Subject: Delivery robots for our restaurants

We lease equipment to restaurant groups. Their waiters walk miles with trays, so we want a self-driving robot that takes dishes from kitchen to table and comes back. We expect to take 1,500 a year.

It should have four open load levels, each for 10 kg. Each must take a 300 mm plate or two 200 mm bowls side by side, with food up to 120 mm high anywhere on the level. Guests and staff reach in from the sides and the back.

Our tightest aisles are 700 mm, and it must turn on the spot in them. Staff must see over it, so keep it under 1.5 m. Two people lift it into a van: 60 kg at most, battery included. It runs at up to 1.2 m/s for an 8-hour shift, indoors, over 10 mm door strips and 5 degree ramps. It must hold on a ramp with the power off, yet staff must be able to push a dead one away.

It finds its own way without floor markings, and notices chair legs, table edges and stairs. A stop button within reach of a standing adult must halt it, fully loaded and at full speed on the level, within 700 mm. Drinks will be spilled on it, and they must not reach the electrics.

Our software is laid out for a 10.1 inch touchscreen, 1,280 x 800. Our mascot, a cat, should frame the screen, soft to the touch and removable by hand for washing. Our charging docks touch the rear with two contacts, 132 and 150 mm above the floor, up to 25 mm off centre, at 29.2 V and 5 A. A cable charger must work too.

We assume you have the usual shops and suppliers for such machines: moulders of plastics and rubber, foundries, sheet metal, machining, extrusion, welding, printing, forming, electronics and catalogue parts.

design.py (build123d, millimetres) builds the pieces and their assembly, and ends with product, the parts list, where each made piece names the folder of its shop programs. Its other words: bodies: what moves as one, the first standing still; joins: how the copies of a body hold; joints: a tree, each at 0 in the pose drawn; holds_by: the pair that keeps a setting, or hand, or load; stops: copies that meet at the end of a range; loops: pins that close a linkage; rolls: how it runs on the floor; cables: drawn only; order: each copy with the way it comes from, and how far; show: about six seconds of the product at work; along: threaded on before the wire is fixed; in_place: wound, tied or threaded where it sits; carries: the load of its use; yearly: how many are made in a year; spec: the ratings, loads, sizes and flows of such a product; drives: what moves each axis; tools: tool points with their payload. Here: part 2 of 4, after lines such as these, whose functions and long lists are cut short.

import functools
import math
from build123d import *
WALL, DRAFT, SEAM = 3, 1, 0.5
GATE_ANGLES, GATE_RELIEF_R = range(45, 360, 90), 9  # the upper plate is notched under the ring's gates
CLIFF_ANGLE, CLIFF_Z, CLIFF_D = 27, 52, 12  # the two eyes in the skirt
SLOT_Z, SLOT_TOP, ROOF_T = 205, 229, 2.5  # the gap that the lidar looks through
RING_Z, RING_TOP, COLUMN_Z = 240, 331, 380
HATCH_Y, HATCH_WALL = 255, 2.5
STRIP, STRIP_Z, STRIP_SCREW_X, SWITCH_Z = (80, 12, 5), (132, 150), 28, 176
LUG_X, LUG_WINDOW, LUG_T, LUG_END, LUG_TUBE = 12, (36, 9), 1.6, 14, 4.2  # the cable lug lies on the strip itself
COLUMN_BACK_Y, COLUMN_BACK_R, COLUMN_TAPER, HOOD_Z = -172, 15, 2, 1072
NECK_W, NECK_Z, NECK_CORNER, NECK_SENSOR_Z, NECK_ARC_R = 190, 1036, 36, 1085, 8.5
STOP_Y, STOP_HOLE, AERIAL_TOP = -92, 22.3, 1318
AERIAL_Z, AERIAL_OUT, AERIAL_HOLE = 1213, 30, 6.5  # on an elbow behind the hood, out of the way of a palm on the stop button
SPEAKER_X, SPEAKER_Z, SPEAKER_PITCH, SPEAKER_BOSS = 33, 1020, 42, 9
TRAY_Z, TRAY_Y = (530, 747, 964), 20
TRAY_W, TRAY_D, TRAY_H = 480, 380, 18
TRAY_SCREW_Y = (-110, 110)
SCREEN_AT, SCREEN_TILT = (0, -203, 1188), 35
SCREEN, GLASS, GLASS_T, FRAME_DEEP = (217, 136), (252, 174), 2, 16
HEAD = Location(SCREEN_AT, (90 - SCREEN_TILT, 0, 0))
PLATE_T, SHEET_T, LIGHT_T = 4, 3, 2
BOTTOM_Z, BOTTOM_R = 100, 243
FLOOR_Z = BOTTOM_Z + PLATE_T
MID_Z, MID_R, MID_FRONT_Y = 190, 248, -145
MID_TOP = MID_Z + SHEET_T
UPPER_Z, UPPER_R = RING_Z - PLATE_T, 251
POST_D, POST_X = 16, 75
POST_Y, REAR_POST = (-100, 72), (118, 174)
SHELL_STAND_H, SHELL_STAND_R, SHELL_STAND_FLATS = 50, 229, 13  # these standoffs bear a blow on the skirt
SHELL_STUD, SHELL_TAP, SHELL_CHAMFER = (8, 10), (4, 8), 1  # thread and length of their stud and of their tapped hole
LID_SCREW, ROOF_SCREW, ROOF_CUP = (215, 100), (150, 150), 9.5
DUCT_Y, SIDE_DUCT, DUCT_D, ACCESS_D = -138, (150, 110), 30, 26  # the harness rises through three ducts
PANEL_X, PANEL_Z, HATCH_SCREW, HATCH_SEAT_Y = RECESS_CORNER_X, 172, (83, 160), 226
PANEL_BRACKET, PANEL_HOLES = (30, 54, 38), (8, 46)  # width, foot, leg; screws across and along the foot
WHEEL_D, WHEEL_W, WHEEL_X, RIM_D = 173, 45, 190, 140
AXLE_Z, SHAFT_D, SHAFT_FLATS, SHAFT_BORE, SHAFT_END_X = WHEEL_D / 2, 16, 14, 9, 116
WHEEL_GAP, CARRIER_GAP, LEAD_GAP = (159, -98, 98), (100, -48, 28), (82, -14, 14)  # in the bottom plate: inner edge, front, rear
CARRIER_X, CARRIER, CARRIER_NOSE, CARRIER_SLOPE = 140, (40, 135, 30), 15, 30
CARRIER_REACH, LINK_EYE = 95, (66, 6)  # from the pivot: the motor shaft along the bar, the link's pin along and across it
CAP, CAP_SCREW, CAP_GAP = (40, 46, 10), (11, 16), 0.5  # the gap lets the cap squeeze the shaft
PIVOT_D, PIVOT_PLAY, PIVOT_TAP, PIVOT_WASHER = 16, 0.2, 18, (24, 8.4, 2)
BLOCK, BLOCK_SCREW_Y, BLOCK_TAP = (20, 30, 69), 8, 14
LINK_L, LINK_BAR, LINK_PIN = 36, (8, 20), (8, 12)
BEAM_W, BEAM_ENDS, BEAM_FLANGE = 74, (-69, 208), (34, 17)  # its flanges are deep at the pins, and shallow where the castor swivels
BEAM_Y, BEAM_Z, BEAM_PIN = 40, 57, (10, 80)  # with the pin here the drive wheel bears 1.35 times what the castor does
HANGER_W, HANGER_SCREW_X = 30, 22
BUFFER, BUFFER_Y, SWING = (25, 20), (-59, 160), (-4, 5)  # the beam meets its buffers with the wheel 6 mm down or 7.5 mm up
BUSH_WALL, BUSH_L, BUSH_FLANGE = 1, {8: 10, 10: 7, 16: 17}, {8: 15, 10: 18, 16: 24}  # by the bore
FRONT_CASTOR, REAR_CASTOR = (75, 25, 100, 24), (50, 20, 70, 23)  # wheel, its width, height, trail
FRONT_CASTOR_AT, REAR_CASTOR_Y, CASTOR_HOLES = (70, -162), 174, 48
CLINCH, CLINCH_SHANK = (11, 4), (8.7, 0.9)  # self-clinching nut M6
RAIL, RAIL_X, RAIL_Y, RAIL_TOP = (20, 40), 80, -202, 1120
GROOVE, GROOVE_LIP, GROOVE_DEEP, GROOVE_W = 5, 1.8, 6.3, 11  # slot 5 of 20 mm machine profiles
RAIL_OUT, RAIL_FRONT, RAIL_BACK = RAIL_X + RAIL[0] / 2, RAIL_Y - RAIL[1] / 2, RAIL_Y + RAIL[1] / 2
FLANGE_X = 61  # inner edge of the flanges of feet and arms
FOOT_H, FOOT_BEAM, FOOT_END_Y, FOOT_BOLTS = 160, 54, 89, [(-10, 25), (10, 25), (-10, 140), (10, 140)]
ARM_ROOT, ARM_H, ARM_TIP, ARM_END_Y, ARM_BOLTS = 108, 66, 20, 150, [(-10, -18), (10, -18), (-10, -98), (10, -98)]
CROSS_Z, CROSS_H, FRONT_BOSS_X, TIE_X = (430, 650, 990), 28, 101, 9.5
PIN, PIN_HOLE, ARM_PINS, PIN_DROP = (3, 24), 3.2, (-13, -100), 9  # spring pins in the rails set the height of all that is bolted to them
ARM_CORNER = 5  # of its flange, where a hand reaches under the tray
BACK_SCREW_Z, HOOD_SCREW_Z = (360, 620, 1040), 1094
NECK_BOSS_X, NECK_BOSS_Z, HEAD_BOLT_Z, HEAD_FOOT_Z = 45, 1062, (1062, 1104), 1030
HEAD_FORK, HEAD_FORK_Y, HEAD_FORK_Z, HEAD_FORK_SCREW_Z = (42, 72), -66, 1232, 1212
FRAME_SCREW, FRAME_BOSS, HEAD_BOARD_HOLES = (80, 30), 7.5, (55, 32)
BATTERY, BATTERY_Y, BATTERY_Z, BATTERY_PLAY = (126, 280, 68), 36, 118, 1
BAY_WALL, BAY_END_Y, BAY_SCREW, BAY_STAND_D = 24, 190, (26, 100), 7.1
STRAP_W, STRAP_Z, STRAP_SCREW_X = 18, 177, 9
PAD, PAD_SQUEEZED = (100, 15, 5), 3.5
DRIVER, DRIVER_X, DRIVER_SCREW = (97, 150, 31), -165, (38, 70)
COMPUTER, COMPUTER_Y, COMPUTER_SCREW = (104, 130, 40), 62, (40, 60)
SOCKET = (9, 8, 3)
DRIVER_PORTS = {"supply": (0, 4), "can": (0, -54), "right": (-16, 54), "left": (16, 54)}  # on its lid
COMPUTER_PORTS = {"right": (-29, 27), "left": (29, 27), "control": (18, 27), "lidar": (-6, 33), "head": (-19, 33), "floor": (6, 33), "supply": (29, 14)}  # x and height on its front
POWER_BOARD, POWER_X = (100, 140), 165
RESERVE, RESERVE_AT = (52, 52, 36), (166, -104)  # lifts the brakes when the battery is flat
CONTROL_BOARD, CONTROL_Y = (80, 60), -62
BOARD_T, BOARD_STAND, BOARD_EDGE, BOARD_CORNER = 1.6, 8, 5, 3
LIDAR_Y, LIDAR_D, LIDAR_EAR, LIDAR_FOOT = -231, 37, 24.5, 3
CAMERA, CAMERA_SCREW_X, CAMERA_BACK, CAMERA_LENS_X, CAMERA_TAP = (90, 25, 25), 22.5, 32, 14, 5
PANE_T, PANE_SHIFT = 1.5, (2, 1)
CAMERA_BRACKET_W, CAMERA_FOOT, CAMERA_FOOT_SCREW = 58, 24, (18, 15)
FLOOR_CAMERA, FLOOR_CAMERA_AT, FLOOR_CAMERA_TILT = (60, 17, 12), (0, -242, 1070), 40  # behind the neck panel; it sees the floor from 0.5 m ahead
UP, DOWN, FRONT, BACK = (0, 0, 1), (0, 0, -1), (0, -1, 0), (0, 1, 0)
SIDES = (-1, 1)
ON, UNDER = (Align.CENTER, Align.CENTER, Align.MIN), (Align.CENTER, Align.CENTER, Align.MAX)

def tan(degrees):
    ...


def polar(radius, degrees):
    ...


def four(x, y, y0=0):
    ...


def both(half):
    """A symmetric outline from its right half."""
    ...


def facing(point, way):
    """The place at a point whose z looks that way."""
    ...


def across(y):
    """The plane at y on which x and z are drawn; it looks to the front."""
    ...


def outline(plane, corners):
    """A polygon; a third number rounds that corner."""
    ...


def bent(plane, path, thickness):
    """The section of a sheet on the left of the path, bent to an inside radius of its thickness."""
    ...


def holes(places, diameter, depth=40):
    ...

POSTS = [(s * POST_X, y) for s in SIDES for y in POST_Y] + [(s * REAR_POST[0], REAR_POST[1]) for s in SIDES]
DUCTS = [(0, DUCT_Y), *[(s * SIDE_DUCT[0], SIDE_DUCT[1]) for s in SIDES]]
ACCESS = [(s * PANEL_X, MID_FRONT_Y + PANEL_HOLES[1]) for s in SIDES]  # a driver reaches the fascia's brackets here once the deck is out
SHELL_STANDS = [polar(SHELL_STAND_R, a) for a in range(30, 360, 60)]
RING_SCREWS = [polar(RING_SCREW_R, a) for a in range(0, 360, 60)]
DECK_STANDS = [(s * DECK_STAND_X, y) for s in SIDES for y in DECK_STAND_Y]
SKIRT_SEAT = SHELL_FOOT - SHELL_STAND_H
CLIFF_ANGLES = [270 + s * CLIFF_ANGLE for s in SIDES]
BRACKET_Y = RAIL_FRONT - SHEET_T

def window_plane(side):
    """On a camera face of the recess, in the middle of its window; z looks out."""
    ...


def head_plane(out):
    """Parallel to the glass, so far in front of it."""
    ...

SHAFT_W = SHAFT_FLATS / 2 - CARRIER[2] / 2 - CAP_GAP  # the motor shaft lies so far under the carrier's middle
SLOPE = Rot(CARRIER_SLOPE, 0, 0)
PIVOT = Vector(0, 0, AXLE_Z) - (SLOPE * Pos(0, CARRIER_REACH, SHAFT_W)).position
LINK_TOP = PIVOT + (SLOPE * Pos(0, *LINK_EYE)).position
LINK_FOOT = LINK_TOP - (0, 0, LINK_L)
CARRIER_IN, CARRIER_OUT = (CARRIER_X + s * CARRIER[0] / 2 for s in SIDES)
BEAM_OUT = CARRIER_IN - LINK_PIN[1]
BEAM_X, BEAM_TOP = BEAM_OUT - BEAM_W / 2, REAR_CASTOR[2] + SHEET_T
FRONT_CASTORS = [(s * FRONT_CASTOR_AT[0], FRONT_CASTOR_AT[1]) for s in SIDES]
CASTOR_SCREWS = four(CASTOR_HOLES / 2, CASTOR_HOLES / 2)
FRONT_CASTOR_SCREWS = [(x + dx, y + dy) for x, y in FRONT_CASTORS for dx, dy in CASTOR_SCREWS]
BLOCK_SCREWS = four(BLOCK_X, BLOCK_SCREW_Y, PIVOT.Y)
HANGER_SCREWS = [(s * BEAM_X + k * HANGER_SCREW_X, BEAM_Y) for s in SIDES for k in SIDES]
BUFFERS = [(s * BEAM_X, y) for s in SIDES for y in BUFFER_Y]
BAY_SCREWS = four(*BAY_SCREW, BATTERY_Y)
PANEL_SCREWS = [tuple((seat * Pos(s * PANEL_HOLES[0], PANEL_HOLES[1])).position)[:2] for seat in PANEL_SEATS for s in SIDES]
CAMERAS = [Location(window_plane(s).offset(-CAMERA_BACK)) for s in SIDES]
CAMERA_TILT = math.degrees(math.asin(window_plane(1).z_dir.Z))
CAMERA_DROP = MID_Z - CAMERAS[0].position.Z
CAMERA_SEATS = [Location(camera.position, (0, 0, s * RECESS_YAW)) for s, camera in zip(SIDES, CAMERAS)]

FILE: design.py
CAMERA_FOOT_HOLES = [(s * CAMERA_FOOT_SCREW[0], CAMERA_DROP * tan(CAMERA_TILT) + CAMERA_FOOT_SCREW[1]) for s in SIDES]
CAMERA_FOOT_SCREWS = [tuple((seat * Pos(*p)).position)[:2] for seat in CAMERA_SEATS for p in CAMERA_FOOT_HOLES]
LIDAR_SCREWS = [(s * LIDAR_EAR, LIDAR_Y) for s in SIDES]


def board_holes(size, x=0, y=0):
    return [(x + dx, dy) for dx, dy in four(size[0] / 2 - BOARD_EDGE, size[1] / 2 - BOARD_EDGE, y)]


DRIVER_SCREWS = [(DRIVER_X + x, y) for x, y in four(*DRIVER_SCREW)]
POWER_SCREWS, CONTROL_SCREWS = board_holes(POWER_BOARD, POWER_X), board_holes(CONTROL_BOARD, y=CONTROL_Y)


def make_bottom_plate():
    """Castors and pivots hang under it; wheels, carriers and leads rise through it."""
    with BuildPart() as plate:
        with BuildSketch(Plane.XY.offset(BOTTOM_Z)):
            Circle(BOTTOM_R)
            for x, front, rear in (WHEEL_GAP, CARRIER_GAP, LEAD_GAP):
                with Locations(*[(s * (x + 60), (front + rear) / 2) for s in SIDES]):
                    RectangleRounded(120, rear - front, 8, mode=Mode.SUBTRACT)
            with Locations(*[polar(BOTTOM_R, a) for a in CLIFF_ANGLES]):
                Circle(6, mode=Mode.SUBTRACT)
        extrude(amount=PLATE_T)
        for places, diameter in ((POSTS, 9), (FRONT_CASTOR_SCREWS, CLINCH_SHANK[0]), (BLOCK_SCREWS + HANGER_SCREWS, 6.6), (BUFFERS, 6), (BAY_SCREWS, 4.5), (SHELL_STANDS, SHELL_STUD[0])):
            holes([(*p, BOTTOM_Z) for p in places], diameter)
    return plate.part


def make_battery_tray():
    """A trough with a front wall; the battery slides in through the hatch."""
    half, front, top = BATTERY[0] / 2 + BATTERY_PLAY, BATTERY_Y - BATTERY[1] / 2, BATTERY_Z + BAY_WALL
    with BuildPart() as tray:
        extrude(bent(across(BAY_END_Y), [(half, top), (half, BATTERY_Z), (-half, BATTERY_Z), (-half, top)], LIGHT_T), BAY_END_Y - front - 8)
        extrude(bent(Plane.YZ, [(0, BATTERY_Z), (front, BATTERY_Z), (front, top)], LIGHT_T), half - 14, both=True)
        holes([(*p, BATTERY_Z) for p in BAY_SCREWS], BAY_STAND_D, 10)
    return tray.part


def make_middle_plate():
    """Roofs the battery; the lidar hangs in its forked tongue and the cameras under it, so that they come out below once the fascia is off."""
    with BuildPart() as plate:
        extrude(outline(Plane.XY.offset(MID_Z), both([(30, LIDAR_Y - 8, 5), (30, -206, 10), (110, MID_FRONT_Y, 10), (260, MID_FRONT_Y), (260, 260)])), SHEET_T)
        Cylinder(MID_R, 600, mode=Mode.INTERSECT)
        with BuildSketch(Plane.XY.offset(MID_Z)):
            with GridLocations(320, 0, 2, 1):
                RectangleRounded(130, 156, 20)
            with Locations((0, 205)):
                RectangleRounded(116, 50, 20)
        extrude(amount=SHEET_T, mode=Mode.SUBTRACT)
        for places, diameter in (([(0, LIDAR_Y)], LIDAR_D + 0.4), (DUCTS, DUCT_D), (POSTS, 9), (PANEL_SCREWS, 3.4), (CAMERA_FOOT_SCREWS + four(*LID_SCREW), 3), (LIDAR_SCREWS, 2.5)):
            holes([(*p, MID_Z) for p in places], diameter)
    return plate.part


def make_upper_plate():
    with BuildPart() as plate:
        with BuildSketch(Plane.XY.offset(UPPER_Z)):
            Circle(UPPER_R)
            for at, size in (((DRIVER_X, 0), (80, 116)), ((POWER_X, 0), (96, 110)), ((0, COMPUTER_Y), (84, 100)), ((0, 185), (170, 76))):
                with Locations(at):
                    RectangleRounded(*size, 20, mode=Mode.SUBTRACT)
            with Locations(*[polar(UPPER_R, a) for a in GATE_ANGLES]):
                Circle(GATE_RELIEF_R, mode=Mode.SUBTRACT)
        extrude(amount=PLATE_T)
        for places, diameter in ((DUCTS, DUCT_D), (ACCESS, ACCESS_D), (POSTS, 9), (RING_SCREWS + four(*ROOF_SCREW) + DECK_STANDS + DRIVER_SCREWS + four(*COMPUTER_SCREW, COMPUTER_Y), 4),
                                 (POWER_SCREWS + CONTROL_SCREWS, 3)):
            holes([(*p, UPPER_Z) for p in places], diameter)
    return plate.part


POST_L, POST_TAP, SPACER_L, SPACER_BORE = MID_Z - FLOOR_Z, 22, UPPER_Z - MID_TOP, 8.5


def tapped(places, diameter, depth):
    """Blind tapped holes, down the -z of each place."""
    with Locations(*places):
        Cylinder(diameter / 2, depth, align=UNDER, mode=Mode.SUBTRACT)
        Cylinder(TAP_DRILL[diameter] / 2, depth + 4, align=UNDER, mode=Mode.SUBTRACT)


def tapped_bar(diameter, length, depth):
    """Bright bar with an M8 hole in each end."""
    with BuildPart() as bar:
        Cylinder(diameter / 2, length, align=ON)
        chamfer(bar.edges().filter_by(GeomType.CIRCLE), 0.5)
        tapped([facing((0, 0, 0), DOWN), Pos(0, 0, length)], 8, depth)
    return bar.part


TAP_DRILL = {2.5: 2.05, 3: 2.5, 4: 3.3, 5: 4.2, 6: 5, 8: 6.8}


def make_post():
    return tapped_bar(POST_D, POST_L, POST_TAP)


def make_spacer():
    with BuildPart() as spacer:
        Cylinder(POST_D / 2, SPACER_L, align=ON)
        chamfer(spacer.edges().filter_by(GeomType.CIRCLE), 0.5)
        Hole(SPACER_BORE / 2)
    return spacer.part


def make_shell_standoff():
    """Holds the lower shell under the bottom plate, and carries the skirt. The stud has no undercut: its thread runs out within the shell's lug."""
    (d, stud), flat, c = SHELL_STUD, SHELL_STAND_FLATS / 2, SHELL_CHAMFER
    half = [(0, -stud), (d / 2 - c, -stud), (d / 2, c - stud), (d / 2, 0, d / 20), (flat, 0), (flat + 2 * c, c),
            (flat + 2 * c, SHELL_STAND_H - c), (flat, SHELL_STAND_H), (0, SHELL_STAND_H)]
    with BuildPart() as body:
        with Locations((0, 0, -stud)):
            add(hexagon(SHELL_STAND_FLATS, stud + SHELL_STAND_H))
        revolve(outline(Plane.XZ, half), Axis.Z, mode=Mode.INTERSECT)
        tapped([Pos(0, 0, SHELL_STAND_H)], *SHELL_TAP)
    return body.part


STRAP_H = HATCH_SEAT_Y - BATTERY_Y - BATTERY[1] / 2 - PAD_SQUEEZED
STRAP_SCREWS = [s * HATCH_SCREW[0] + k * STRAP_SCREW_X for s in SIDES for k in SIDES]


def make_battery_strap():
    """Screwed to the hatch's brackets; its foam pad holds the battery against the tray's front wall."""
    end, half = HATCH_SCREW[0] + PANEL_BRACKET[0] / 2, HATCH_SCREW[0] - PANEL_BRACKET[0] / 2 - 4
    with BuildPart() as strap:
        extrude(bent(Plane.XZ, [(end, 0), (half, 0), (half, STRAP_H), (-half, STRAP_H), (-half, 0), (-end, 0)], LIGHT_T), STRAP_W / 2, both=True)
        holes([(x, 0) for x in STRAP_SCREWS], 4.5, 10)
    return strap.part


def make_panel_bracket():
    width, foot, leg = PANEL_BRACKET
    with BuildPart() as bracket:
        extrude(bent(Plane.YZ, [(foot, 0), (0, 0), (0, -leg)], SHEET_T), width / 2, both=True)
        holes([(s * PANEL_HOLES[0], PANEL_HOLES[1]) for s in SIDES], 3, 10)
        holes([facing((0, 0, PANEL_Z - MID_Z), BACK)], 3.9, 10)
        holes([facing((0, 0, HATCH_SCREW[1] - MID_Z), BACK)], 3, 10)
        holes([facing((s * STRAP_SCREW_X, 0, STRAP_Z - MID_Z), BACK) for s in SIDES], 4, 10)
    return bracket.part


def make_camera_bracket():
    knee = CAMERA_DROP * tan(CAMERA_TILT)
    with BuildPart() as bracket:
        extrude(bent(Plane.YZ, [(knee + CAMERA_FOOT, CAMERA_DROP), (knee, CAMERA_DROP), (-10 * tan(CAMERA_TILT), -10)], SHEET_T), CAMERA_BRACKET_W / 2, both=True)
        holes([(*p, CAMERA_DROP) for p in CAMERA_FOOT_HOLES], 3.4, 10)
        holes([Location((s * CAMERA_SCREW_X, 0, 0), (90 - CAMERA_TILT, 0, 0)) for s in SIDES], 3.4, 10)
    return bracket.part


def make_charging_strip():
    with BuildPart() as strip:
        with BuildSketch():
            SlotOverall(*STRIP[:2])
        extrude(amount=STRIP[2])
        holes([(s * STRIP_SCREW_X, 0) for s in SIDES], 3)
        holes([(LUG_X, 0)], 4)
    return strip.part


# ================================================================ suspension
SEAT_W, SHAFT_SLOT, CAP_TAP, LINK_TAP = SHAFT_W + SHAFT_FLATS / 2, SHAFT_D + 0.1, 12, 13
LEAD_IN, SLOT_LEAD_IN = 0.5, 1
PIVOT_L = 2 * (CARRIER_OUT + BUSH_WALL + PIVOT_PLAY)
BLOCK_BORE_Z = PIVOT.Z - BOTTOM_Z
HANGER_IN = (BEAM_PIN[1] - SHEET_T) / 2


def bush_bore(pin):
    """Reamed H7 for a bush on that pin."""
    return pin + 2 * BUSH_WALL


def make_carrier():
    """The pivot lies along x through the origin; the motor shaft's flats are clamped in the slot underneath."""
    width, length, height = CARRIER
    with BuildPart() as carrier:
        with Locations((0, length / 2 - CARRIER_NOSE, 0)):
            Box(*CARRIER)
        half, mouth = SHAFT_SLOT / 2, -height / 2
        slot = both([(half, SEAT_W), (half, mouth + SLOT_LEAD_IN), (half + SLOT_LEAD_IN, mouth)])
        extrude(outline(Plane.YZ, [(CARRIER_REACH + y, z) for y, z in slot]), width, both=True, mode=Mode.SUBTRACT)
        holes([facing((0, 0, 0), (1, 0, 0))], bush_bore(PIVOT_D), 2 * width)
        chamfer(carrier.edges().filter_by(GeomType.CIRCLE), LEAD_IN)
        tapped([facing((x, y, mouth), DOWN) for x, y in four(*CAP_SCREW, CARRIER_REACH)], 5, CAP_TAP)
        tapped([facing((s * width / 2, *LINK_EYE), (s, 0, 0)) for s in SIDES], 6, LINK_TAP)  # one piece serves both sides
    return carrier.part


def make_shaft_cap():
    with BuildPart() as cap:
        Box(*CAP, align=ON)
        holes(four(*CAP_SCREW), 5.5)
    return cap.part


def make_pivot_shaft():
    """Ground h9 bar; both carriers swing on it, so that the wheels stay in line."""
    return tapped_bar(PIVOT_D, PIVOT_L, PIVOT_TAP)


def make_shaft_block():
    with BuildPart() as block:
        Box(*BLOCK, align=UNDER)
        holes([facing((0, 0, BLOCK_BORE_Z), (1, 0, 0))], PIVOT_D)  # H7
        chamfer(block.edges().filter_by(GeomType.CIRCLE), LEAD_IN)
        tapped([(0, s * BLOCK_SCREW_Y, 0) for s in SIDES], 6, BLOCK_TAP)
        with Locations((0, 0, -BLOCK[2])):
            Cylinder(3, BLOCK[2] + BLOCK_BORE_Z, align=ON, mode=Mode.SUBTRACT)  # for the set screw
    return block.part


def make_link():
    thick, wide = LINK_BAR
    with BuildPart() as link:
        Box(wide, LINK_L + wide, thick)
        holes([(0, s * LINK_L / 2) for s in SIDES], bush_bore(LINK_PIN[0]))
        chamfer(link.edges().filter_by(GeomType.CIRCLE), LEAD_IN)
    return link.part


def channel(half, top, low):
    """A section with its flanges down, by its outside."""
    return bent(across(0), [(half, low), (half, top), (-half, top), (-half, low)], SHEET_T)


def make_castor_beam():
    (front, rear), (deep, shallow) = BEAM_ENDS, (BEAM_TOP - depth for depth in BEAM_FLANGE)
    side = [(front, BOTTOM_Z), (front, shallow, 5), (LINK_FOOT.Y - 10, deep, 10), (BEAM_Y + 14, deep, 20), (REAR_CASTOR_Y - 60, shallow, 20), (rear, shallow, 5), (rear, BOTTOM_Z)]
    with BuildPart() as beam:
        extrude(channel(BEAM_W / 2, BEAM_TOP, 0), 250, both=True)
        extrude(outline(Plane.YZ, side), BEAM_W, both=True, mode=Mode.INTERSECT)
        with BuildSketch(Plane.XY.offset(BEAM_TOP)):
            with Locations((0, BEAM_Y)):
                SlotOverall(150, 36, rotation=90)
        extrude(amount=-SHEET_T, mode=Mode.SUBTRACT)
        holes([(x, REAR_CASTOR_Y + y, BEAM_TOP) for x, y in CASTOR_SCREWS], CLINCH_SHANK[0], 10)
        holes([facing((0, BEAM_Y, BEAM_Z), (1, 0, 0))], bush_bore(BEAM_PIN[0]), 2 * BEAM_W)
        holes([facing(LINK_FOOT, (1, 0, 0))], 6.1, 2 * BEAM_W)
    return beam.part


def make_beam_hanger():
    """The pin's shoulder passes through one leg and is drawn against the other."""
    half = HANGER_IN + SHEET_T
    with BuildPart() as hanger:
        extrude(channel(half, BOTTOM_Z, BEAM_Z - HANGER_W / 2), HANGER_W / 2, both=True)
        fillet(hanger.edges().filter_by(Axis.X).group_by(Axis.Z)[0], 10)
        holes([(s * HANGER_SCREW_X, 0, BOTTOM_Z) for s in SIDES], CLINCH_SHANK[0], 10)
        for side, diameter in ((1, BEAM_PIN[0] + 0.15), (-1, 8.1)):
            holes([facing((side * half, 0, BEAM_Z), (1, 0, 0))], diameter, 10)
    return hanger.part


# ================================================================ column frame
def rail_section():
    """20 x 40 machine profile with six grooves."""
    neck, wide, lip, deep = GROOVE / 2, GROOVE_W / 2, -GROOVE_LIP, -GROOVE_DEEP
    groove = both([(neck, 1), (neck, lip), (wide, lip), (wide, lip - 1.6), (wide - 2.9, deep)])
    with BuildSketch() as section:
        RectangleRounded(*RAIL, 1.5)
        with Locations(*[Location((0, s * RAIL[1] / 2), 90 - s * 90) for s in SIDES], *[Location((x, y), -x * 9) for x, y in four(RAIL[0] / 2, 10)]):
            Polygon(*groove, align=None, mode=Mode.SUBTRACT)
        with GridLocations(0, 20, 1, 2):
            Circle(2.1, mode=Mode.SUBTRACT)
        Polygon(*both([(2.6, -5.6), (8, -2.4 + 0.2), (8, 2.4 - 0.2), (2.6, 5.6)]), align=None, mode=Mode.SUBTRACT)
    return section.sketch


RAIL_SIDE_PINS = [z - TRAY_H + dz for z in TRAY_Z for dz in ARM_PINS]
RAIL_FRONT_PINS = [z - PIN_DROP for z in (*CROSS_Z, HEAD_BOLT_Z[0])]


def make_rail():
    with BuildPart() as rail:
        extrude(rail_section(), RAIL_TOP - RING_Z)
        holes([facing((0, 0, z - RING_Z), (1, 0, 0)) for z in RAIL_SIDE_PINS], PIN[0], 2 * RAIL[0])
        holes([facing((0, -RAIL[1] / 2, z - RING_Z), BACK) for z in RAIL_FRONT_PINS], PIN[0], RAIL[1])
    return rail.part


def rail_angle(side, way, edge, bolts):
    """A steel angle on a rail's outer face, with that edge as seen from the side. Its flange lies on z = 0, the web goes up (1) or down (-1) from it."""
    path = [(side * FLANGE_X, 0), (side * (RAIL_OUT + SHEET_T), 0), (side * (RAIL_OUT + SHEET_T), way * 200)]
    with BuildPart() as angle:
        extrude(bent(across(0), path[:: side * way], SHEET_T), 250, both=True)
        extrude(outline(Plane.YZ, [(y, way * z, *r) for y, z, *r in edge]), 120, both=True, mode=Mode.INTERSECT)
        with Locations((0, RAIL_BACK + 4 - 30, 0)):  # the flange ends behind the rail
            Box(240, 60, 16, mode=Mode.SUBTRACT)
        holes([facing((side * RAIL_OUT, RAIL_Y + y, z), (1, 0, 0)) for y, z in bolts], 5.5, 10)
    return angle.part


def column_foot(side):
    edge = [(RAIL_FRONT, -1), (FOOT_END_Y, -1), (FOOT_END_Y, 24, 5), (POST_Y[0], FOOT_BEAM, 20), (RAIL_BACK, FOOT_BEAM, 12), (RAIL_BACK, FOOT_H, 5), (RAIL_FRONT, FOOT_H, 5)]
    with BuildPart() as foot:
        add(rail_angle(side, 1, edge, FOOT_BOLTS))
        holes([(side * POST_X, y) for y in POST_Y], 9, 10)
    return foot.part


def make_right_foot():
    return column_foot(-1)


def make_left_foot():
    return column_foot(1)


def tray_arm(side):
    edge = [(RAIL_FRONT, -1), (ARM_END_Y, -1), (ARM_END_Y, ARM_TIP, 3), (COLUMN_BACK_Y + 8, ARM_H, 20), (RAIL_BACK, ARM_H, 5), (RAIL_BACK, ARM_ROOT, 5), (RAIL_FRONT, ARM_ROOT, 5)]
    with BuildPart() as arm:
        add(rail_angle(side, -1, edge, ARM_BOLTS))
        fillet(arm.edges().filter_by(Axis.Z).sort_by_distance((side * FLANGE_X, ARM_END_Y, 0))[0], ARM_CORNER)
        holes([(side * POST_X, TRAY_Y + y) for y in TRAY_SCREW_Y], 3, 10)
        holes([facing((side * RAIL_OUT, RAIL_Y, z), (1, 0, 0)) for z in ARM_PINS], PIN_HOLE, 10)
    return arm.part


def make_right_arm():
    return tray_arm(-1)


def make_left_arm():
    return tray_arm(1)


def make_crossmember():
    with BuildPart() as member:
        with BuildSketch():
            RectangleRounded(2 * FRONT_BOSS_X + 13, CROSS_H, 3)
            with GridLocations(2 * FRONT_BOSS_X, 0, 2, 1):  # slots take up the cover's shrinkage
                SlotOverall(6.5, 3.9, rotation=90, mode=Mode.SUBTRACT)
        extrude(amount=SHEET_T)
        holes([(s * x, 0) for s in SIDES for x in (RAIL_X, TIE_X)], 5.5)
        holes([(s * RAIL_X, -PIN_DROP) for s in SIDES], PIN_HOLE)
    return member.part


FLOOR_VIEW = Location(FLOOR_CAMERA_AT, (90 + FLOOR_CAMERA_TILT, 0, 0))  # the camera's back; z looks out
FLOOR_FOOT_Z, FLOOR_LEAD_X = HEAD_FOOT_Z + 7, 9


def make_head_bracket():
    """Bolted to the rails; it lies back behind the screen, and its fork carries the hood."""
    _, y0, z0 = head_plane(-FRAME_DEEP).origin
    path = [(HEAD_FORK_Y, HEAD_FORK_SCREW_Z - 9), (HEAD_FORK_Y, HEAD_FORK_Z), (y0 + (HEAD_FORK_Z - z0) * tan(SCREEN_TILT), HEAD_FORK_Z),
            (BRACKET_Y, z0 + (BRACKET_Y - y0) / tan(SCREEN_TILT)), (BRACKET_Y, HEAD_FOOT_Z)]
    with BuildPart() as bracket:
        extrude(bent(Plane.YZ, path, SHEET_T), RAIL_OUT, both=True)
        with BuildSketch(head_plane(0)):
            RectangleRounded(84, 60, 10)
            with Locations((0, 113)):
                RectangleRounded(2 * HEAD_FORK[0], 120, 5)
                with GridLocations(2 * HEAD_FORK[1] + 40, 0, 2, 1):
                    RectangleRounded(40, 120, 5)
        extrude(amount=-150, mode=Mode.SUBTRACT)
        with BuildSketch(across(BRACKET_Y)):
            with Locations((0, NECK_SENSOR_Z + 4)):
                RectangleRounded(60, 30, 8)
        extrude(amount=-SHEET_T, mode=Mode.SUBTRACT)
        holes([HEAD * Pos(*p, -FRAME_DEEP) for p in four(*FRAME_SCREW)], 3.2, 10)
        holes([HEAD * Pos(*p, -FRAME_DEEP) for p in four(*HEAD_BOARD_HOLES)], 3, 10)
        holes([facing((s * RAIL_X, BRACKET_Y, z), BACK) for s in SIDES for z in HEAD_BOLT_Z], 5.5, 10)
        holes([facing((s * RAIL_X, BRACKET_Y, RAIL_FRONT_PINS[-1]), BACK) for s in SIDES], PIN_HOLE, 10)
        holes([facing((s * CAMERA_FOOT_SCREW[0], BRACKET_Y, FLOOR_FOOT_Z), BACK) for s in SIDES], 3, 10)
        holes([facing((s * NECK_BOSS_X, BRACKET_Y, NECK_BOSS_Z), BACK) for s in SIDES], 3.9, 10)
        holes([facing((s * sum(HEAD_FORK) / 2, HEAD_FORK_Y, HEAD_FORK_SCREW_Z), BACK) for s in SIDES], 3, 10)
    return bracket.part


def make_floor_camera_bracket():
    face, (_, y, z) = BRACKET_Y - LIGHT_T, FLOOR_CAMERA_AT
    tip = (FLOOR_VIEW * Pos(0, FLOOR_CAMERA[1] / 2 - 1, 0)).position
    with BuildPart() as bracket:
        extrude(bent(Plane.YZ, [(tip.Y, tip.Z), (face, z - (face - y) / tan(FLOOR_CAMERA_TILT)), (face, HEAD_FOOT_Z)], LIGHT_T), CAMERA_BRACKET_W / 2, both=True)
        holes([FLOOR_VIEW * Pos(s * CAMERA_SCREW_X, 0) for s in SIDES], 3.4, 6)
        holes([FLOOR_VIEW * Pos(FLOOR_LEAD_X, 0)], 9, 6)
        holes([facing((s * CAMERA_FOOT_SCREW[0], face, FLOOR_FOOT_Z), BACK) for s in SIDES], 3.4, 6)
    return bracket.part


# ================================================================ circuit boards
def bare_board(size):
    with BuildPart() as board:
        with BuildSketch():
            RectangleRounded(*size, BOARD_CORNER)
        extrude(amount=BOARD_T)
        holes(board_holes(size), 3.2)
    return board.part


def make_power_board():
    return bare_board(POWER_BOARD)


def make_control_board():
    return bare_board(CONTROL_BOARD)


# ================================================================ bought units
HUB_BEARING_Z, BRAKE_D, BRAKE_Z = (-23, 11), 72, (24, 42)  # two 6003-2RS; the brake lies outboard of them


def make_hub_stator():
    """Axis z, outward; z = 0 is the middle of the tyre. The lead leaves through the shaft, and the flats stop short of its end, so that it can't slide out of its clamp."""
    shoulder, end, bore = CARRIER_OUT - WHEEL_X, SHAFT_END_X - WHEEL_X, SHAFT_BORE / 2
    with BuildPart() as stator:
        revolve(outline(Plane.XZ, [(bore, end), (SHAFT_D / 2 - 0.5, end), (SHAFT_D / 2, end + 0.5), (SHAFT_D / 2, shoulder), (8.5, shoulder), (8.5, -13), (11, -13), (11, -2), (36, -2), (36, -12),
                                   (58, -12), (58, 12), (36, 12), (36, 2), (11, 2), (11, 11), (8.5, 11), (8.5, BRAKE_Z[1]), (0, BRAKE_Z[1]), (0, -4), (bore, -4)]), Axis.Z)
        with PolarLocations(52, 27):
            Box(16, 3, 30, mode=Mode.SUBTRACT)
        with Locations(*[(0, s * (SHAFT_FLATS / 2 + 2), shoulder) for s in SIDES]):
            Box(20, 4, CARRIER[0] + 1, align=UNDER, mode=Mode.SUBTRACT)
    return stator.part


def make_hub_bearing():
    with BuildPart() as bearing:
        revolve(outline(Plane.XZ, [(8.5, 0), (11.4, 0), (11.4, 0.5), (15, 0.5), (15, 0), (17.47, 0), (17.47, 10), (15, 10), (15, 9.5), (11.4, 9.5), (11.4, 10), (8.5, 10)]), Axis.Z)
    return bearing.part


def make_hub_encoder():
    with BuildPart() as encoder:
        with Locations((0, 0, 2)):
            Cylinder(32, 1.6, align=ON)
            Cylinder(12, 1.6, align=ON, mode=Mode.SUBTRACT)
    return encoder.part


def make_hub_brake():
    """Its springs press a lining on the rotor's cover unless its coil draws the lining back."""
    with BuildPart() as brake:
        revolve(outline(Plane.XZ, [(8.5, BRAKE_Z[0]), (BRAKE_D / 2, BRAKE_Z[0]), (BRAKE_D / 2, BRAKE_Z[1], 1), (8.5, BRAKE_Z[1])]), Axis.Z)
    return brake.part


def make_hub_rotor():
    rim, half, drum, (face, lid) = RIM_D / 2, WHEEL_W / 2, BRAKE_D / 2 + 1, BRAKE_Z
    with BuildPart() as rotor:
        revolve(outline(Plane.XZ, [(0, lid + 3.5), (drum + 2.5, lid + 3.5, 3), (drum + 2.5, 20), (rim - 6, 20), (rim - 4, half), (rim, half), (rim, -half), (rim - 4, -half), (rim - 6, -20), (30, -20), (22, -26),
                                   (9, -26), (9, -23.5), (15.5, -23.5), (15.5, -23.1), (17.5, -23.1), (17.5, -13), (21, -13), (28, -17), (62, -17), (62, 17), (28, 17), (21, 11), (17.5, 11),
                                   (17.5, 21.1), (15.5, 21.1), (15.5, face - 0.3), (drum, face - 0.3), (drum, lid + 1), (0, lid + 1)]), Axis.Z)
        with Locations((0, 0, 21), (0, 0, -21)):
            with PolarLocations(rim - 12, 6):
                Cylinder(3.5, 2.4)
    return rotor.part


def make_hub_magnets():
    """Thirty poles."""
    with BuildPart() as magnets:
        Cylinder(62, 24)
        Cylinder(58.7, 24, mode=Mode.SUBTRACT)
        with PolarLocations(59, 30):
            Box(4, 1, 24, mode=Mode.SUBTRACT)
    return magnets.part


def make_tyre():
    r, half = WHEEL_D / 2, WHEEL_W / 2
    grooves = [p for z in (-8, 8) for p in ((r, z - 1.5), (r - 2.5, z - 1), (r - 2.5, z + 1), (r, z + 1.5))]
    with BuildPart() as tyre:
        revolve(outline(Plane.XZ, [(RIM_D / 2, -half), (r, -half, 9), *grooves, (r, half, 9), (RIM_D / 2, half)]), Axis.Z)
    return tyre.part


def castor_axle(castor):
    wheel, _, height, trail = castor
    return Location((-trail, 0, wheel / 2 - height), (90, 0, 0))


def make_castor_plate():
    with BuildPart() as plate:
        Box(60, 60, 2, align=UNDER)
        fillet(plate.edges().filter_by(Axis.Z), 5)
        holes(CASTOR_SCREWS, 6.2)
        revolve(outline(Plane.XZ, [(0, -2), (14.4, -2), (18.4, -5.6), (4, -5.6), (4, -12.2), (5.8, -12.2), (3.6, -14), (0, -14)]), Axis.Z)  # race and king pin
    return plate.part


def castor_fork(castor):
    half, (x, _, z) = castor[1] / 2 + 4.5, castor_axle(castor).position
    with BuildPart() as fork:
        extrude(bent(Plane.YZ, [(half, z - 15), (half, -10), (-half, -10), (-half, z - 15)], 2), 50, both=True)
        extrude(outline(Plane.XZ, [(20, -9), (20, -18), (x - 4, z - 15, 7.5), (x - 10, z + 7, 7.5), (-20, -9)]), 20, both=True, mode=Mode.INTERSECT)
        with Locations((0, 0, -10)):
            Cone(20, 18.4, 4.3, align=ON)
        holes([(0, 0, -10)], 8.2, 20)
        with Locations(castor_axle(castor)):
            Cylinder(3, 2 * half + 7)
            with Locations(*[(0, 0, s * (half + 1.8)) for s in SIDES]):
                Cylinder(5, 3.6)
    return fork.part

def castor_wheel(castor):
    diameter, width = castor[:2]
    with BuildPart() as wheel:
        with Locations(castor_axle(castor)):
            Cylinder(diameter / 2, width)
        fillet(wheel.edges().filter_by(GeomType.CIRCLE), 0.16 * width)
        with Locations(castor_axle(castor)):
            with Locations(*[(0, 0, s * width / 2) for s in SIDES]):
                Cylinder(diameter / 2 - 8, width / 2, mode=Mode.SUBTRACT)
            Cylinder(7.4, width + 4.6)
            Cylinder(3.1, 2 * width, mode=Mode.SUBTRACT)
    return wheel.part


def make_buffer_stud():
    with BuildPart() as stud:
        Cylinder(3, 18, align=ON)
        Cylinder(BUFFER[0] / 2 - 1, 2, align=UNDER)
    return stud.part


def make_buffer():
    with BuildPart() as buffer:
        Cone(BUFFER[0] / 2 - 2, BUFFER[0] / 2, BUFFER[1], align=UNDER)
        fillet(buffer.edges().group_by(Axis.Z)[0], 1.5)
        Cylinder(BUFFER[0] / 2 - 1, 2, align=UNDER, mode=Mode.SUBTRACT)
    return buffer.part


def make_battery():
    with BuildPart() as battery:
        Box(*BATTERY, align=ON)
        fillet(battery.edges(), 3)
    return battery.part


def make_reserve_battery():
    with BuildPart() as battery:
        Box(*RESERVE, align=ON)
        fillet(battery.edges(), 3)
    return battery.part


def make_battery_pad():
    with BuildPart() as pad:
        Box(*PAD, align=ON)
    return pad.part


def finned_case(size, screw, sockets):
    """An aluminium case with two screw flanges, a finned lid, and sockets whose mouths lie at those places."""
    width, length, height = size
    with BuildPart() as case:
        Box(width, length, 2, align=ON)
        Box(width, length - 20, height, align=ON)
        with Locations((0, 0, height)):
            with GridLocations(9, 0, 10, 1):
                Box(4, length - 20 - 44, 4, align=UNDER, mode=Mode.SUBTRACT)
        holes(four(*screw), 4.5, 10)
        with Locations(*sockets):
            Box(*SOCKET[:2], SOCKET[2] + 4, align=UNDER)
    return case.part


def make_servo_driver():
    return finned_case(DRIVER, DRIVER_SCREW, [Pos(*p, DRIVER[2] + SOCKET[2]) for p in DRIVER_PORTS.values()])


COMPUTER_END = 10 - COMPUTER[1] / 2 - SOCKET[2]


def make_navigation_computer():
    return finned_case(COMPUTER, COMPUTER_SCREW, [facing((x, COMPUTER_END, z), FRONT) for x, z in COMPUTER_PORTS.values()])


def make_lidar():
    """The upper side of its ears lies on z = 0."""
    with BuildPart() as lidar:
        r, top = LIDAR_D / 2, SLOT_TOP - MID_Z - 1.5
        revolve(outline(Plane.XZ, [(0, -LIDAR_FOOT), (r, -LIDAR_FOOT), (r, 17), (r - 1, 18), (r - 0.2, top, 2), (0, top)]), Axis.Z)
        with BuildSketch():
            SlotCenterToCenter(2 * LIDAR_EAR, 7)
        extrude(amount=-LIDAR_FOOT)
        holes([(s * LIDAR_EAR, 0) for s in SIDES], 2.7, 10)
    return lidar.part


def depth_camera(size, corner, eyes):
    """Its back lies on z = 0."""
    with BuildPart() as body:
        with BuildSketch():
            RectangleRounded(*size[:2], corner)
        extrude(amount=size[2])
        holes([(s * CAMERA_SCREW_X, 0) for s in SIDES], 3, 2 * CAMERA_TAP)
        holes([(s * eyes, 0, size[2]) for s in SIDES], 7, 2)
    return body.part


def make_camera():
    return depth_camera(CAMERA, 10, 30)


def make_floor_camera():
    return depth_camera(FLOOR_CAMERA, 6, 20)


def make_cliff_sensor():
    """z = 0 lies on the skirt's face."""
    nose = CLIFF_D / 2 - 0.05
    with BuildPart() as sensor:
        revolve(outline(Plane.XZ, [(0, -1), (nose, -1), (nose, -WALL - 0.2), (8, -WALL - 0.2), (8, -8), (0, -8)]), Axis.Z)
    return sensor.part


def make_camera_lens():
    with BuildPart() as lens:
        revolve(outline(Plane.XZ, [(0, 0), (5.5, 0), (5.5, 1.4), (4, 1.4), (3.5, 0.6), (0, 1.2)]), Axis.Z)
    return lens.part


def make_touch_glass():
    with BuildPart() as glass:
        with BuildSketch():
            RectangleRounded(*GLASS, 8)
            Rectangle(*SCREEN, mode=Mode.SUBTRACT)
        extrude(amount=-GLASS_T)
    return glass.part


def make_lcd():
    with BuildPart() as lcd:
        Box(*SCREEN, GLASS_T, align=UNDER)
        with Locations((0, 0, -GLASS_T)):
            Box(SCREEN[0] + 12, SCREEN[1] + 13, 5, align=UNDER)
    return lcd.part


def make_head_computer():
    x, y = HEAD_BOARD_HOLES
    with BuildPart() as board:
        Box(2 * x + 10, 2 * y + 10, BOARD_T, align=UNDER)
        holes(four(x, y), 3.2, 10)
        with Locations((0, 6, -BOARD_T)):
            Box(44, 36, 10, align=UNDER)  # heat sink
            with Locations((0, 0, -3)):
                with GridLocations(6, 0, 7, 1):
                    Box(3.5, 36, 7, align=UNDER, mode=Mode.SUBTRACT)
        with Locations((0, -y + 1, -BOARD_T), (0, y - 1, -BOARD_T)):
            Box(84, 12, 10, align=UNDER)  # sockets
    return board.part


def make_speaker():
    """The flange's front lies on z = 0, the magnet below."""
    with BuildPart() as speaker:
        with BuildSketch():
            RectangleRounded(52, 52, 6)
        extrude(amount=-0.8)
        revolve(outline(Plane.XZ, [(0, 0), (23.4, 0), (22, -18), (19, -18), (19, -21), (20, -21), (20, -29), (19, -29), (19, -32), (0, -32)]), Axis.Z)
        revolve(outline(Plane.XZ, [(0, 0), (21, 0), (8, -13), (0, -10)]), Axis.Z, mode=Mode.SUBTRACT)
        holes(four(SPEAKER_PITCH / 2, SPEAKER_PITCH / 2), 3.4, 4)
    return speaker.part


def make_neck_sensor():
    with BuildPart() as sensor:
        revolve(outline(Plane.XZ, [(0, 0), (3.95, 0, 1.5), (3.95, -10), (6, -10), (6, -14), (0, -14)]), Axis.Z)
    return sensor.part


def make_aerial():
    """Its stud lies along z, and the rod rises along -y."""
    top = AERIAL_TOP - AERIAL_Z
    with BuildPart() as aerial:
        revolve(outline(Plane.XZ, [(0, -10), (3, -10), (3, 0), (6, 0), (6, 10), (4.5, 12), (4.5, AERIAL_OUT), (0, AERIAL_OUT)]), Axis.Z)
        rod = Plane((0, 0, AERIAL_OUT), x_dir=(1, 0, 0), z_dir=DOWN)
        revolve(outline(rod, [(0, -6), (5.5, -6, 4), (5.5, 14), (4, 18), (4, top - 60), (5, top, 1.5), (0, top)]), Axis(rod.origin, rod.y_dir))
    return aerial.part


STOP_RISE, STOP_TRAVEL, STOP_DEEP = 39, 5, 47


def make_stop_body():
    with BuildPart() as body:
        revolve(outline(Plane.XZ, [(0, -13), (11, -13), (11, 0), (14.75, 0), (14.75, 11, 1.2), (9.15, 11), (9.15, 5), (0, 5)]), Axis.Z)
    return body.part


def make_stop_head():
    with BuildPart() as head:
        revolve(outline(Plane.XZ, [(0, 10.2), (9, 10.2), (9, 20), (15, 20, 1.5), (15, STOP_RISE, 6), (0, STOP_RISE)]), Axis.Z)
    return head.part


def make_stop_nut():
    with BuildPart() as nut:
        Cylinder(14.5, 6, align=UNDER)
        with PolarLocations(14.5, 12):
            Cylinder(1.45, 6, align=UNDER, mode=Mode.SUBTRACT)
        Hole(11)
    return nut.part


def make_stop_contacts():
    with BuildPart() as contacts:
        with Locations((0, 0, -13)):
            Box(29.5, 29.5, 6, align=UNDER)
        with Locations((0, -5, -19), (0, 5, -19)):
            Box(38, 9.7, STOP_DEEP - 19, align=UNDER)
        holes([(*p, -STOP_DEEP) for p in four(14, 5)], 6.5, 3)
    return contacts.part


def make_switch_body():
    with BuildPart() as body:
        revolve(outline(Plane.XZ, [(0, -14), (9.85, -14), (9.85, 0), (11.5, 0), (11.5, 2, 1), (0, 2)]), Axis.Z)
        extrude(outline(Plane.XZ, both([(9.85, -HATCH_WALL + 0.5), (10.6, -HATCH_WALL - 0.4), (9.6, -13)])), 2.5, both=True)  # sprung wings
        Sphere(8.5, mode=Mode.SUBTRACT)
        with Locations((0, -3.5, -14), (0, 3.5, -14)):
            Box(4.8, 0.8, 8, align=UNDER)
    return body.part


def make_switch_rocker():
    with BuildPart() as rocker:
        Sphere(8.3)
        extrude(outline(Plane.YZ, [(-10, -6), (10, -2.4), (10, 5.4), (0, 1.8), (-10, 1.8)]), 10, both=True, mode=Mode.INTERSECT)
    return rocker.part


SOCKET_BORE, SOCKET_PINS, NUT_PANEL = 13.2, [(-3.8, 0), (3.8, 0)], 2  # the nuts of socket and button stand as on a 2 mm panel


def make_charger_socket():
    """z = 0 lies on the panel's back."""
    with BuildPart() as shell:
        revolve(outline(Plane.XZ, [(0, -7.5), (8, -7.5), (8, -2.5), (9.5, -2.5), (9.5, 0), (8, 0), (8, 11.1), (7.6, 11.5), (0, 11.5)]), Axis.Z)
        Hole(SOCKET_BORE / 2)
        with Locations((0, SOCKET_BORE / 2)):  # for the plug's key
            Box(2.2, 1.2, 12, align=ON, mode=Mode.SUBTRACT)
    return shell.part


def make_socket_insert():
    with BuildPart() as insert:
        with Locations((0, 0, 1)):
            Cylinder(SOCKET_BORE / 2, 8.5, align=UNDER)
        holes(SOCKET_PINS, 2)
    return insert.part


def make_socket_pins():
    with BuildPart() as pins:
        with Locations(*[(*p, -12) for p in SOCKET_PINS]):
            Cylinder(1, 21.5, align=ON)
            Cylinder(0.64, 4, align=ON, mode=Mode.SUBTRACT)  # solder cups
        chamfer(pins.faces().group_by(Axis.Z)[-1].edges(), 0.4)
    return pins.part


def panel_nut(diameter, flats, z, height):
    with BuildPart() as body:
        with BuildSketch(Plane.XY.offset(z)):
            RegularPolygon(flats / 2, 6, major_radius=False)
            Circle(diameter / 2 + 0.04, mode=Mode.SUBTRACT)
        extrude(amount=height)
    return body.part


def make_release_body():
    with BuildPart() as body:
        revolve(outline(Plane.XZ, [(0, -18), (5, -18), (5, -12), (6, -12), (6, 0), (7, 0), (7, 0.7), (6.2, 1.5), (4.6, 1.5), (4.6, -2.6), (0, -2.6)]), Axis.Z)
        with Locations(*[(s * 2.5, 0, -18) for s in SIDES]):
            Box(0.5, 2.2, 5, align=UNDER)
    return body.part


def make_release_button():
    with BuildPart() as button:
        revolve(outline(Plane.XZ, [(0, -1), (4.5, -1), (4.5, 1.8, 0.25), (0, 1.8)]), Axis.Z)
    return button.part


def bush(pin):
    """A plastic flanged bush, tight in its H7 bore; the flange stands on z = 0."""
    r, bore, flange, end = bush_bore(pin) / 2 + 0.04, pin / 2 + 0.03, BUSH_FLANGE[pin] / 2, BUSH_WALL - BUSH_L[pin]
    with BuildPart() as body:
        revolve(outline(Plane.XZ, [(bore, end), (r - 0.45, end), (r, end + 0.8), (r, 0), (flange, 0), (flange, BUSH_WALL), (bore + 0.3, BUSH_WALL), (bore, BUSH_WALL - 0.3)]), Axis.Z)
    return body.part


SHOULDER = {8: (6, 11, 4.58, 2.6, 13, 5.5), 10: (8, 13, 6.25, 2.8, 16, 7)}  # ISO 7379: thread, its length, neck, its length, head, its height


def shoulder_screw(d, length):
    """The shoulder's end lies on z = 0, and the thread points down."""
    m, end, neck, relief, head, high = SHOULDER[d]
    with BuildPart() as body:
        revolve(outline(Plane.XZ, [(0, -end), (m / 2 - 0.6, -end), (m / 2, 0.6 - end), (m / 2, -relief), (neck / 2, -relief), (neck / 2, 0), (d / 2 - 0.25, 0), (d / 2, 0.25),
                                   (d / 2, length), (head / 2, length), (head / 2, length + high, 0.6), (0, length + high)]), Axis.Z)
        with BuildSketch(Plane.XY.offset(length + high)):
            RegularPolygon(d / 4, 6, major_radius=False)
        extrude(amount=-0.6 * high, mode=Mode.SUBTRACT)
    return body.part


def make_set_screw():
    with BuildPart() as body:
        Cylinder(3, 6, align=UNDER)
        chamfer(body.edges().group_by(Axis.Z)[0], 0.6)
        with BuildSketch():
            RegularPolygon(1.5, 6, major_radius=False)
        extrude(amount=-2.3, mode=Mode.SUBTRACT)
    return body.part


def make_spring_pin():
    d, length = PIN
    with BuildPart() as pin:
        Cylinder(d / 2, length, align=UNDER)
        chamfer(pin.edges().filter_by(GeomType.CIRCLE), 0.3)
        Hole(0.3 * d)
        with Locations((0, -d / 2, 0)):
            Box(0.36, d, length, align=UNDER, mode=Mode.SUBTRACT)
    return pin.part


def sleeve(outer, inner, length):
    with BuildPart() as tube:
        Cylinder(outer / 2, length, align=ON)
        Hole(inner / 2)
    return tube.part


def bushing(panel):
    """A nylon snap bushing in a plate that lies on z = 0."""
    r = DUCT_D / 2
    with BuildPart() as ring:
        revolve(outline(Plane.XZ, [(r - 1.5, -3), (r - 0.4, -3), (r + 0.4, -0.3), (r + 0.4, 0), (r - 0.1, 0), (r - 0.1, panel), (r + 2, panel), (r + 2, panel + 1.5), (r - 1.5, panel + 1.5, 1)]), Axis.Z)
        with PolarLocations(r, 6):
            Box(6, 1.5, 2 * panel, mode=Mode.SUBTRACT)
    return ring.part


def make_slot_nut():
    """Its shoulders lie on z = 0, and the groove runs along x. The sprung ball bears on the groove's floor, so that the nut stays where it is put."""
    with BuildPart() as nut:
        extrude(outline(Plane.YZ.offset(-4), both([(2.4, 0.8), (2.4, 0), (4, 0), (4, -2.4), (2.7, -3.7)])), 11.5)
        with Locations((5.9, 0, 1 + GROOVE_LIP - GROOVE_DEEP)):
            Sphere(1)
        holes([(0, 0, 0)], 5)
    return nut.part


def make_clinch_nut():
    with BuildPart() as nut:
        Cylinder(CLINCH[0] / 2, CLINCH[1], align=ON)
        Cylinder(CLINCH_SHANK[0] / 2, CLINCH_SHANK[1], align=UNDER)
        Hole(3)
    return nut.part


def make_cable_lug():
    """The palm lies on z = 0, and the wire leaves along +x."""
    palm, barrel, bore = 8, 7, 2.6
    with BuildPart() as lug:
        with BuildSketch():
            Circle(palm / 2)
            with Locations((palm / 4, 0)):
                Rectangle(palm / 2 + 0.2, palm)
            Circle(4.3 / 2, mode=Mode.SUBTRACT)
        extrude(amount=LUG_T)
        with BuildSketch(Plane.YZ.offset(palm / 2)):
            with Locations((0, LUG_T / 2)):
                RectangleRounded(palm, LUG_T, 0.2 * LUG_T)
        with BuildSketch(Plane.YZ.offset(LUG_END - barrel)):
            with Locations((0, LUG_TUBE / 2)):
                RectangleRounded(LUG_TUBE, LUG_TUBE, LUG_TUBE / 2 - 0.02)
        loft()
        with Locations(facing((LUG_END, 0, LUG_TUBE / 2), (1, 0, 0))):
            Cylinder(LUG_TUBE / 2, barrel, align=UNDER)
            Cylinder(bore / 2, barrel, align=UNDER, mode=Mode.SUBTRACT)
        holes([(LUG_END - barrel + 1.3, 0, LUG_TUBE)], 1.6, LUG_TUBE)  # to see that the wire is home
    return lug.part


def make_cable_tie():
    """Through two holes of a crossmember, whose front face lies on y = 0, and round the five cables behind it."""
    wide, deep, strap = 2 * TIE_X + 0.4, SHEET_T + 5.2, 1.2
    with BuildPart() as tie:
        with BuildSketch():
            with Locations((0, deep / 2)):
                RectangleRounded(wide + 2 * strap, deep + 2 * strap, 2 + strap)
                RectangleRounded(wide, deep, 2, mode=Mode.SUBTRACT)
        extrude(amount=3.6 / 2, both=True)
        Box(6.4, 4.6, 6.2, align=(Align.CENTER, Align.MAX, Align.CENTER))
    return tie.part


def hexagon(flats, height):
    with BuildPart() as bar:
        with BuildSketch():
            RegularPolygon(flats / 2, 6, major_radius=False)
        extrude(amount=height)
    return bar.part


def nut(diameter, flats, height):
    with BuildPart() as body:
        add(hexagon(flats, height))
        Hole(diameter / 2)
    return body.part


def lock_nut(diameter, flats, height):
    with BuildPart() as body:
        add(hexagon(flats, 0.74 * height))
        Cylinder(0.45 * flats, height, align=ON)
        Hole(diameter / 2)
    return body.part


STANDOFF = {3: (5.5, 6), 4: (7, 8)}  # across flats, and the length of both threads


def standoff(diameter, height):
    flats, stud = STANDOFF[diameter]
    with BuildPart() as body:
        add(hexagon(flats, height))
        Cylinder(diameter / 2, stud, align=UNDER)
        holes([(0, 0, height)], diameter, 2 * stud)
    return body.part


HEADS = {"ISO4762": {5: (8.5, 5), 6: (10, 6), 8: (13, 8)}, "ISO7380": {3: (5.7, 1.65), 4: (7.6, 2.2), 5: (9.5, 2.75), 6: (10.5, 3.3), 8: (14, 4.4)},
         "ISO7045": {2.5: (5, 2.1), 3: (5.6, 2.4)}, "TAPPING": {2.9: (5.5, 2.4), 3.5: (6.6, 2.9)}}


@functools.cache
def screw(name):
    """A standard screw by its name: the head stands on z = 0."""
    standard, size = name.split()
    d, length = map(float, size.lstrip("M").split("x"))
    head, high = HEADS[standard][d]
    crown = {"ISO4762": 0.1 * d, "ISO7380": 0.8 * high}.get(standard, 0.5 * high)
    point = [(0.35, -length), (d / 2, 0.8 * d - length)] if standard == "TAPPING" else [(0.38 * d, -length), (d / 2, 0.12 * d - length)]
    with BuildPart() as body:
        revolve(outline(Plane.XZ, [(0, -length), *point, (d / 2, 0), (head / 2, 0), (head / 2, high, crown), (0, high)]), Axis.Z)
        with BuildSketch(Plane.XY.offset(high)):
            if standard in ("ISO4762", "ISO7380"):
                RegularPolygon(0.4 * d if standard == "ISO4762" else 0.31 * d, 6, major_radius=False)
            else:
                Rectangle(0.9 * d, 0.22 * d)
                Rectangle(0.22 * d, 0.9 * d)
        extrude(amount=-0.55 * high, mode=Mode.SUBTRACT)
    return body.part


# ================================================================ where the copies go
def on(points, z, way=UP, of=Location()):
    return [of * facing((*p, z), way) for p in points]


def rail_bolts(heights, bolts, out):
    return [facing((s * (RAIL_OUT + out), RAIL_Y + y, z + dz), (s, 0, 0)) for s in SIDES for z in heights for y, dz in bolts]


def pairs(x, y, heights, way):
    return [facing((s * x, y, z), way) for z in heights for s in SIDES]


def sideways(x, y, z, way=1):
    """On both sides, looking outward (1) or inward (-1)."""
    return [facing((s * x, y, z), (s * way, 0, 0)) for s in SIDES]


FLIP = Rot(180, 0, 0)
CARRIERS = [Pos(s * CARRIER_X, PIVOT.Y, PIVOT.Z) * SLOPE for s in SIDES]
CAPS = [carrier * Pos(0, CARRIER_REACH, SHAFT_W - SHAFT_FLATS / 2 - CAP[2]) for carrier in CARRIERS]
HUBS = [Pos(s * WHEEL_X, 0, AXLE_Z) * SLOPE * facing((0, 0, 0), (s, 0, 0)) for s in SIDES]
FRONT_FORKS = [Location((*p, FRONT_CASTOR[2]), (0, 0, -90)) for p in FRONT_CASTORS]
REAR_FORKS = [Location((s * BEAM_X, REAR_CASTOR_Y, REAR_CASTOR[2]), (0, 0, -90)) for s in SIDES]
REAR_CASTOR_SCREWS = [(s * BEAM_X + x, REAR_CASTOR_Y + y) for s in SIDES for x, y in CASTOR_SCREWS]
LINK_X = (CARRIER_IN + BEAM_OUT) / 2
BOARD_Z = RING_Z + BOARD_STAND
STRAP = facing((0, HATCH_SEAT_Y, STRAP_Z), FRONT)
BRACKET_BACK = HEAD * Pos(0, 0, -FRAME_DEEP - SHEET_T)
HEAD_BOARD = BRACKET_BACK * Pos(0, 0, -BOARD_STAND)
PANE_DEEP = WALL * 1.1 * math.cos(math.radians(CAMERA_TILT)) + PANE_T
PANES = [Location(window_plane(s).offset(-PANE_DEEP)) * Location((s * PANE_SHIFT[0], PANE_SHIFT[1], PANE_T * (s < 0)), (0, 180 * (s < 0), 0)) for s in SIDES]
LUGS = [facing((LUG_X, HATCH_Y, z), FRONT) * Rot(0, 0, 180) for z in STRIP_Z]
BUSHES = [carrier * facing((k * CARRIER[0] / 2, 0, 0), (k, 0, 0)) for carrier in CARRIERS for k in SIDES]
BEAM_BUSHES = [facing((s * BEAM_X + k * BEAM_W / 2, BEAM_Y, BEAM_Z), (k, 0, 0)) for s in SIDES for k in SIDES]
LINK_BUSHES = sideways(LINK_X + LINK_BAR[0] / 2, LINK_TOP.Y, LINK_TOP.Z) + sideways(LINK_X - LINK_BAR[0] / 2, LINK_FOOT.Y, LINK_FOOT.Z, -1)
LINK_PINS = sideways(CARRIER_IN, LINK_TOP.Y, LINK_TOP.Z, -1) + sideways(BEAM_OUT, LINK_FOOT.Y, LINK_FOOT.Z)
CLINCH_NUTS = on(FRONT_CASTOR_SCREWS, FLOOR_Z) + on(REAR_CASTOR_SCREWS, BEAM_TOP) + on(HANGER_SCREWS, BOTTOM_Z - SHEET_T, DOWN)
RAIL_PINS = [*rail_bolts(RAIL_SIDE_PINS, [(0, 0)], SHEET_T), *pairs(RAIL_X, BRACKET_Y, RAIL_FRONT_PINS, FRONT)]
SLOT_NUTS = [*rail_bolts([RING_Z], FOOT_BOLTS, 0), *rail_bolts([z - TRAY_H for z in TRAY_Z], ARM_BOLTS, 0),
             *pairs(RAIL_X, RAIL_FRONT, CROSS_Z + HEAD_BOLT_Z, FRONT), *pairs(RAIL_X, RAIL_BACK, (*BACK_SCREW_Z, HOOD_SCREW_Z), BACK)]

# Machine screws have a nylon locking patch.
SCREWS = {
    "Castor screw": ("ISO7380 M6x10", on(FRONT_CASTOR_SCREWS, FRONT_CASTOR[2] - 2, DOWN) + on(REAR_CASTOR_SCREWS, REAR_CASTOR[2] - 2, DOWN)),
    "Post screw": ("ISO4762 M8x20", on(POSTS, BOTTOM_Z, DOWN)),
    "Block screw": ("ISO4762 M6x16", on(BLOCK_SCREWS, FLOOR_Z)),
    "Pivot screw": ("ISO7380 M8x16", sideways(PIVOT_L / 2 + PIVOT_WASHER[2], PIVOT.Y, PIVOT.Z)),
    "Hanger screw": ("ISO7380 M6x12", on(HANGER_SCREWS, FLOOR_Z)),
    "Cap screw": ("ISO4762 M5x20", [p for cap in CAPS for p in on(four(*CAP_SCREW), 0, DOWN, cap)]),
    "Strap screw": ("ISO7380 M4x6", on([(x, 0) for x in STRAP_SCREWS], -LIGHT_T, DOWN, STRAP)),
    "Battery tray screw": ("ISO7380 M4x12", on(BAY_SCREWS, BOTTOM_Z, DOWN)),
    "Driver screw": ("ISO7380 M4x6", on(DRIVER_SCREWS, RING_Z + 2)),
    "Board screw": ("ISO7045 M3x6", on(POWER_SCREWS + CONTROL_SCREWS, BOARD_Z + BOARD_T) + on(four(*HEAD_BOARD_HOLES), -BOARD_T, DOWN, HEAD_BOARD)),
    "Skirt screw": ("ISO7380 M4x8", on(SHELL_STANDS, SKIRT_SEAT - WALL, DOWN)),
    "Middle plate screw": ("ISO7380 M3x6", on(PANEL_SCREWS, MID_TOP)),
    "Bracket screw": ("ISO7380 M3x6", on(CAMERA_FOOT_SCREWS, MID_Z - SHEET_T, DOWN) + pairs(CAMERA_FOOT_SCREW[0], BRACKET_Y - LIGHT_T, [FLOOR_FOOT_Z], FRONT)),
    "Fascia screw": ("TAPPING 3.5x13", pairs(PANEL_X, MID_FRONT_Y + SHEET_T, [PANEL_Z], BACK)),
    "Camera screw": ("ISO7045 M3x6", [camera * Pos(s * CAMERA_SCREW_X, 0, -t) * FLIP for camera, t in zip([*CAMERAS, FLOOR_VIEW], (SHEET_T, SHEET_T, LIGHT_T)) for s in SIDES]),
    "Lidar screw": ("ISO7045 M2.5x6", on(LIDAR_SCREWS, MID_Z - LIDAR_FOOT, DOWN)),
    "Strip screw": ("ISO7045 M3x6", pairs(STRIP_SCREW_X, HATCH_Y - HATCH_WALL, STRIP_Z, FRONT)),
    "Lug screw": ("ISO7380 M4x6", [lug * Pos(0, 0, LUG_T) for lug in LUGS]),
    "Hatch screw": ("ISO7380 M3x6", pairs(HATCH_SCREW[0], HATCH_SEAT_Y + WALL, [HATCH_SCREW[1]], BACK)),
    "Slot floor screw": ("ISO7380 M3x6", on(four(*LID_SCREW), MID_TOP + WALL)),
    "Roof screw": ("ISO7380 M4x8", on(four(*ROOF_SCREW), UPPER_Z - WALL, DOWN)),
    "Tie bolt": ("ISO4762 M8x70", [*on(POSTS[:4], RING_Z + SHEET_T), *on(POSTS[4:], RING_Z)]),
    "Foot bolt": ("ISO7380 M5x8", rail_bolts([RING_Z], FOOT_BOLTS, SHEET_T)),
    "Computer screw": ("ISO7380 M4x6", on(four(*COMPUTER_SCREW, COMPUTER_Y), RING_Z + 2)),
    "Ring screw": ("ISO7380 M4x8", on(RING_SCREWS, RING_Z + WALL)),
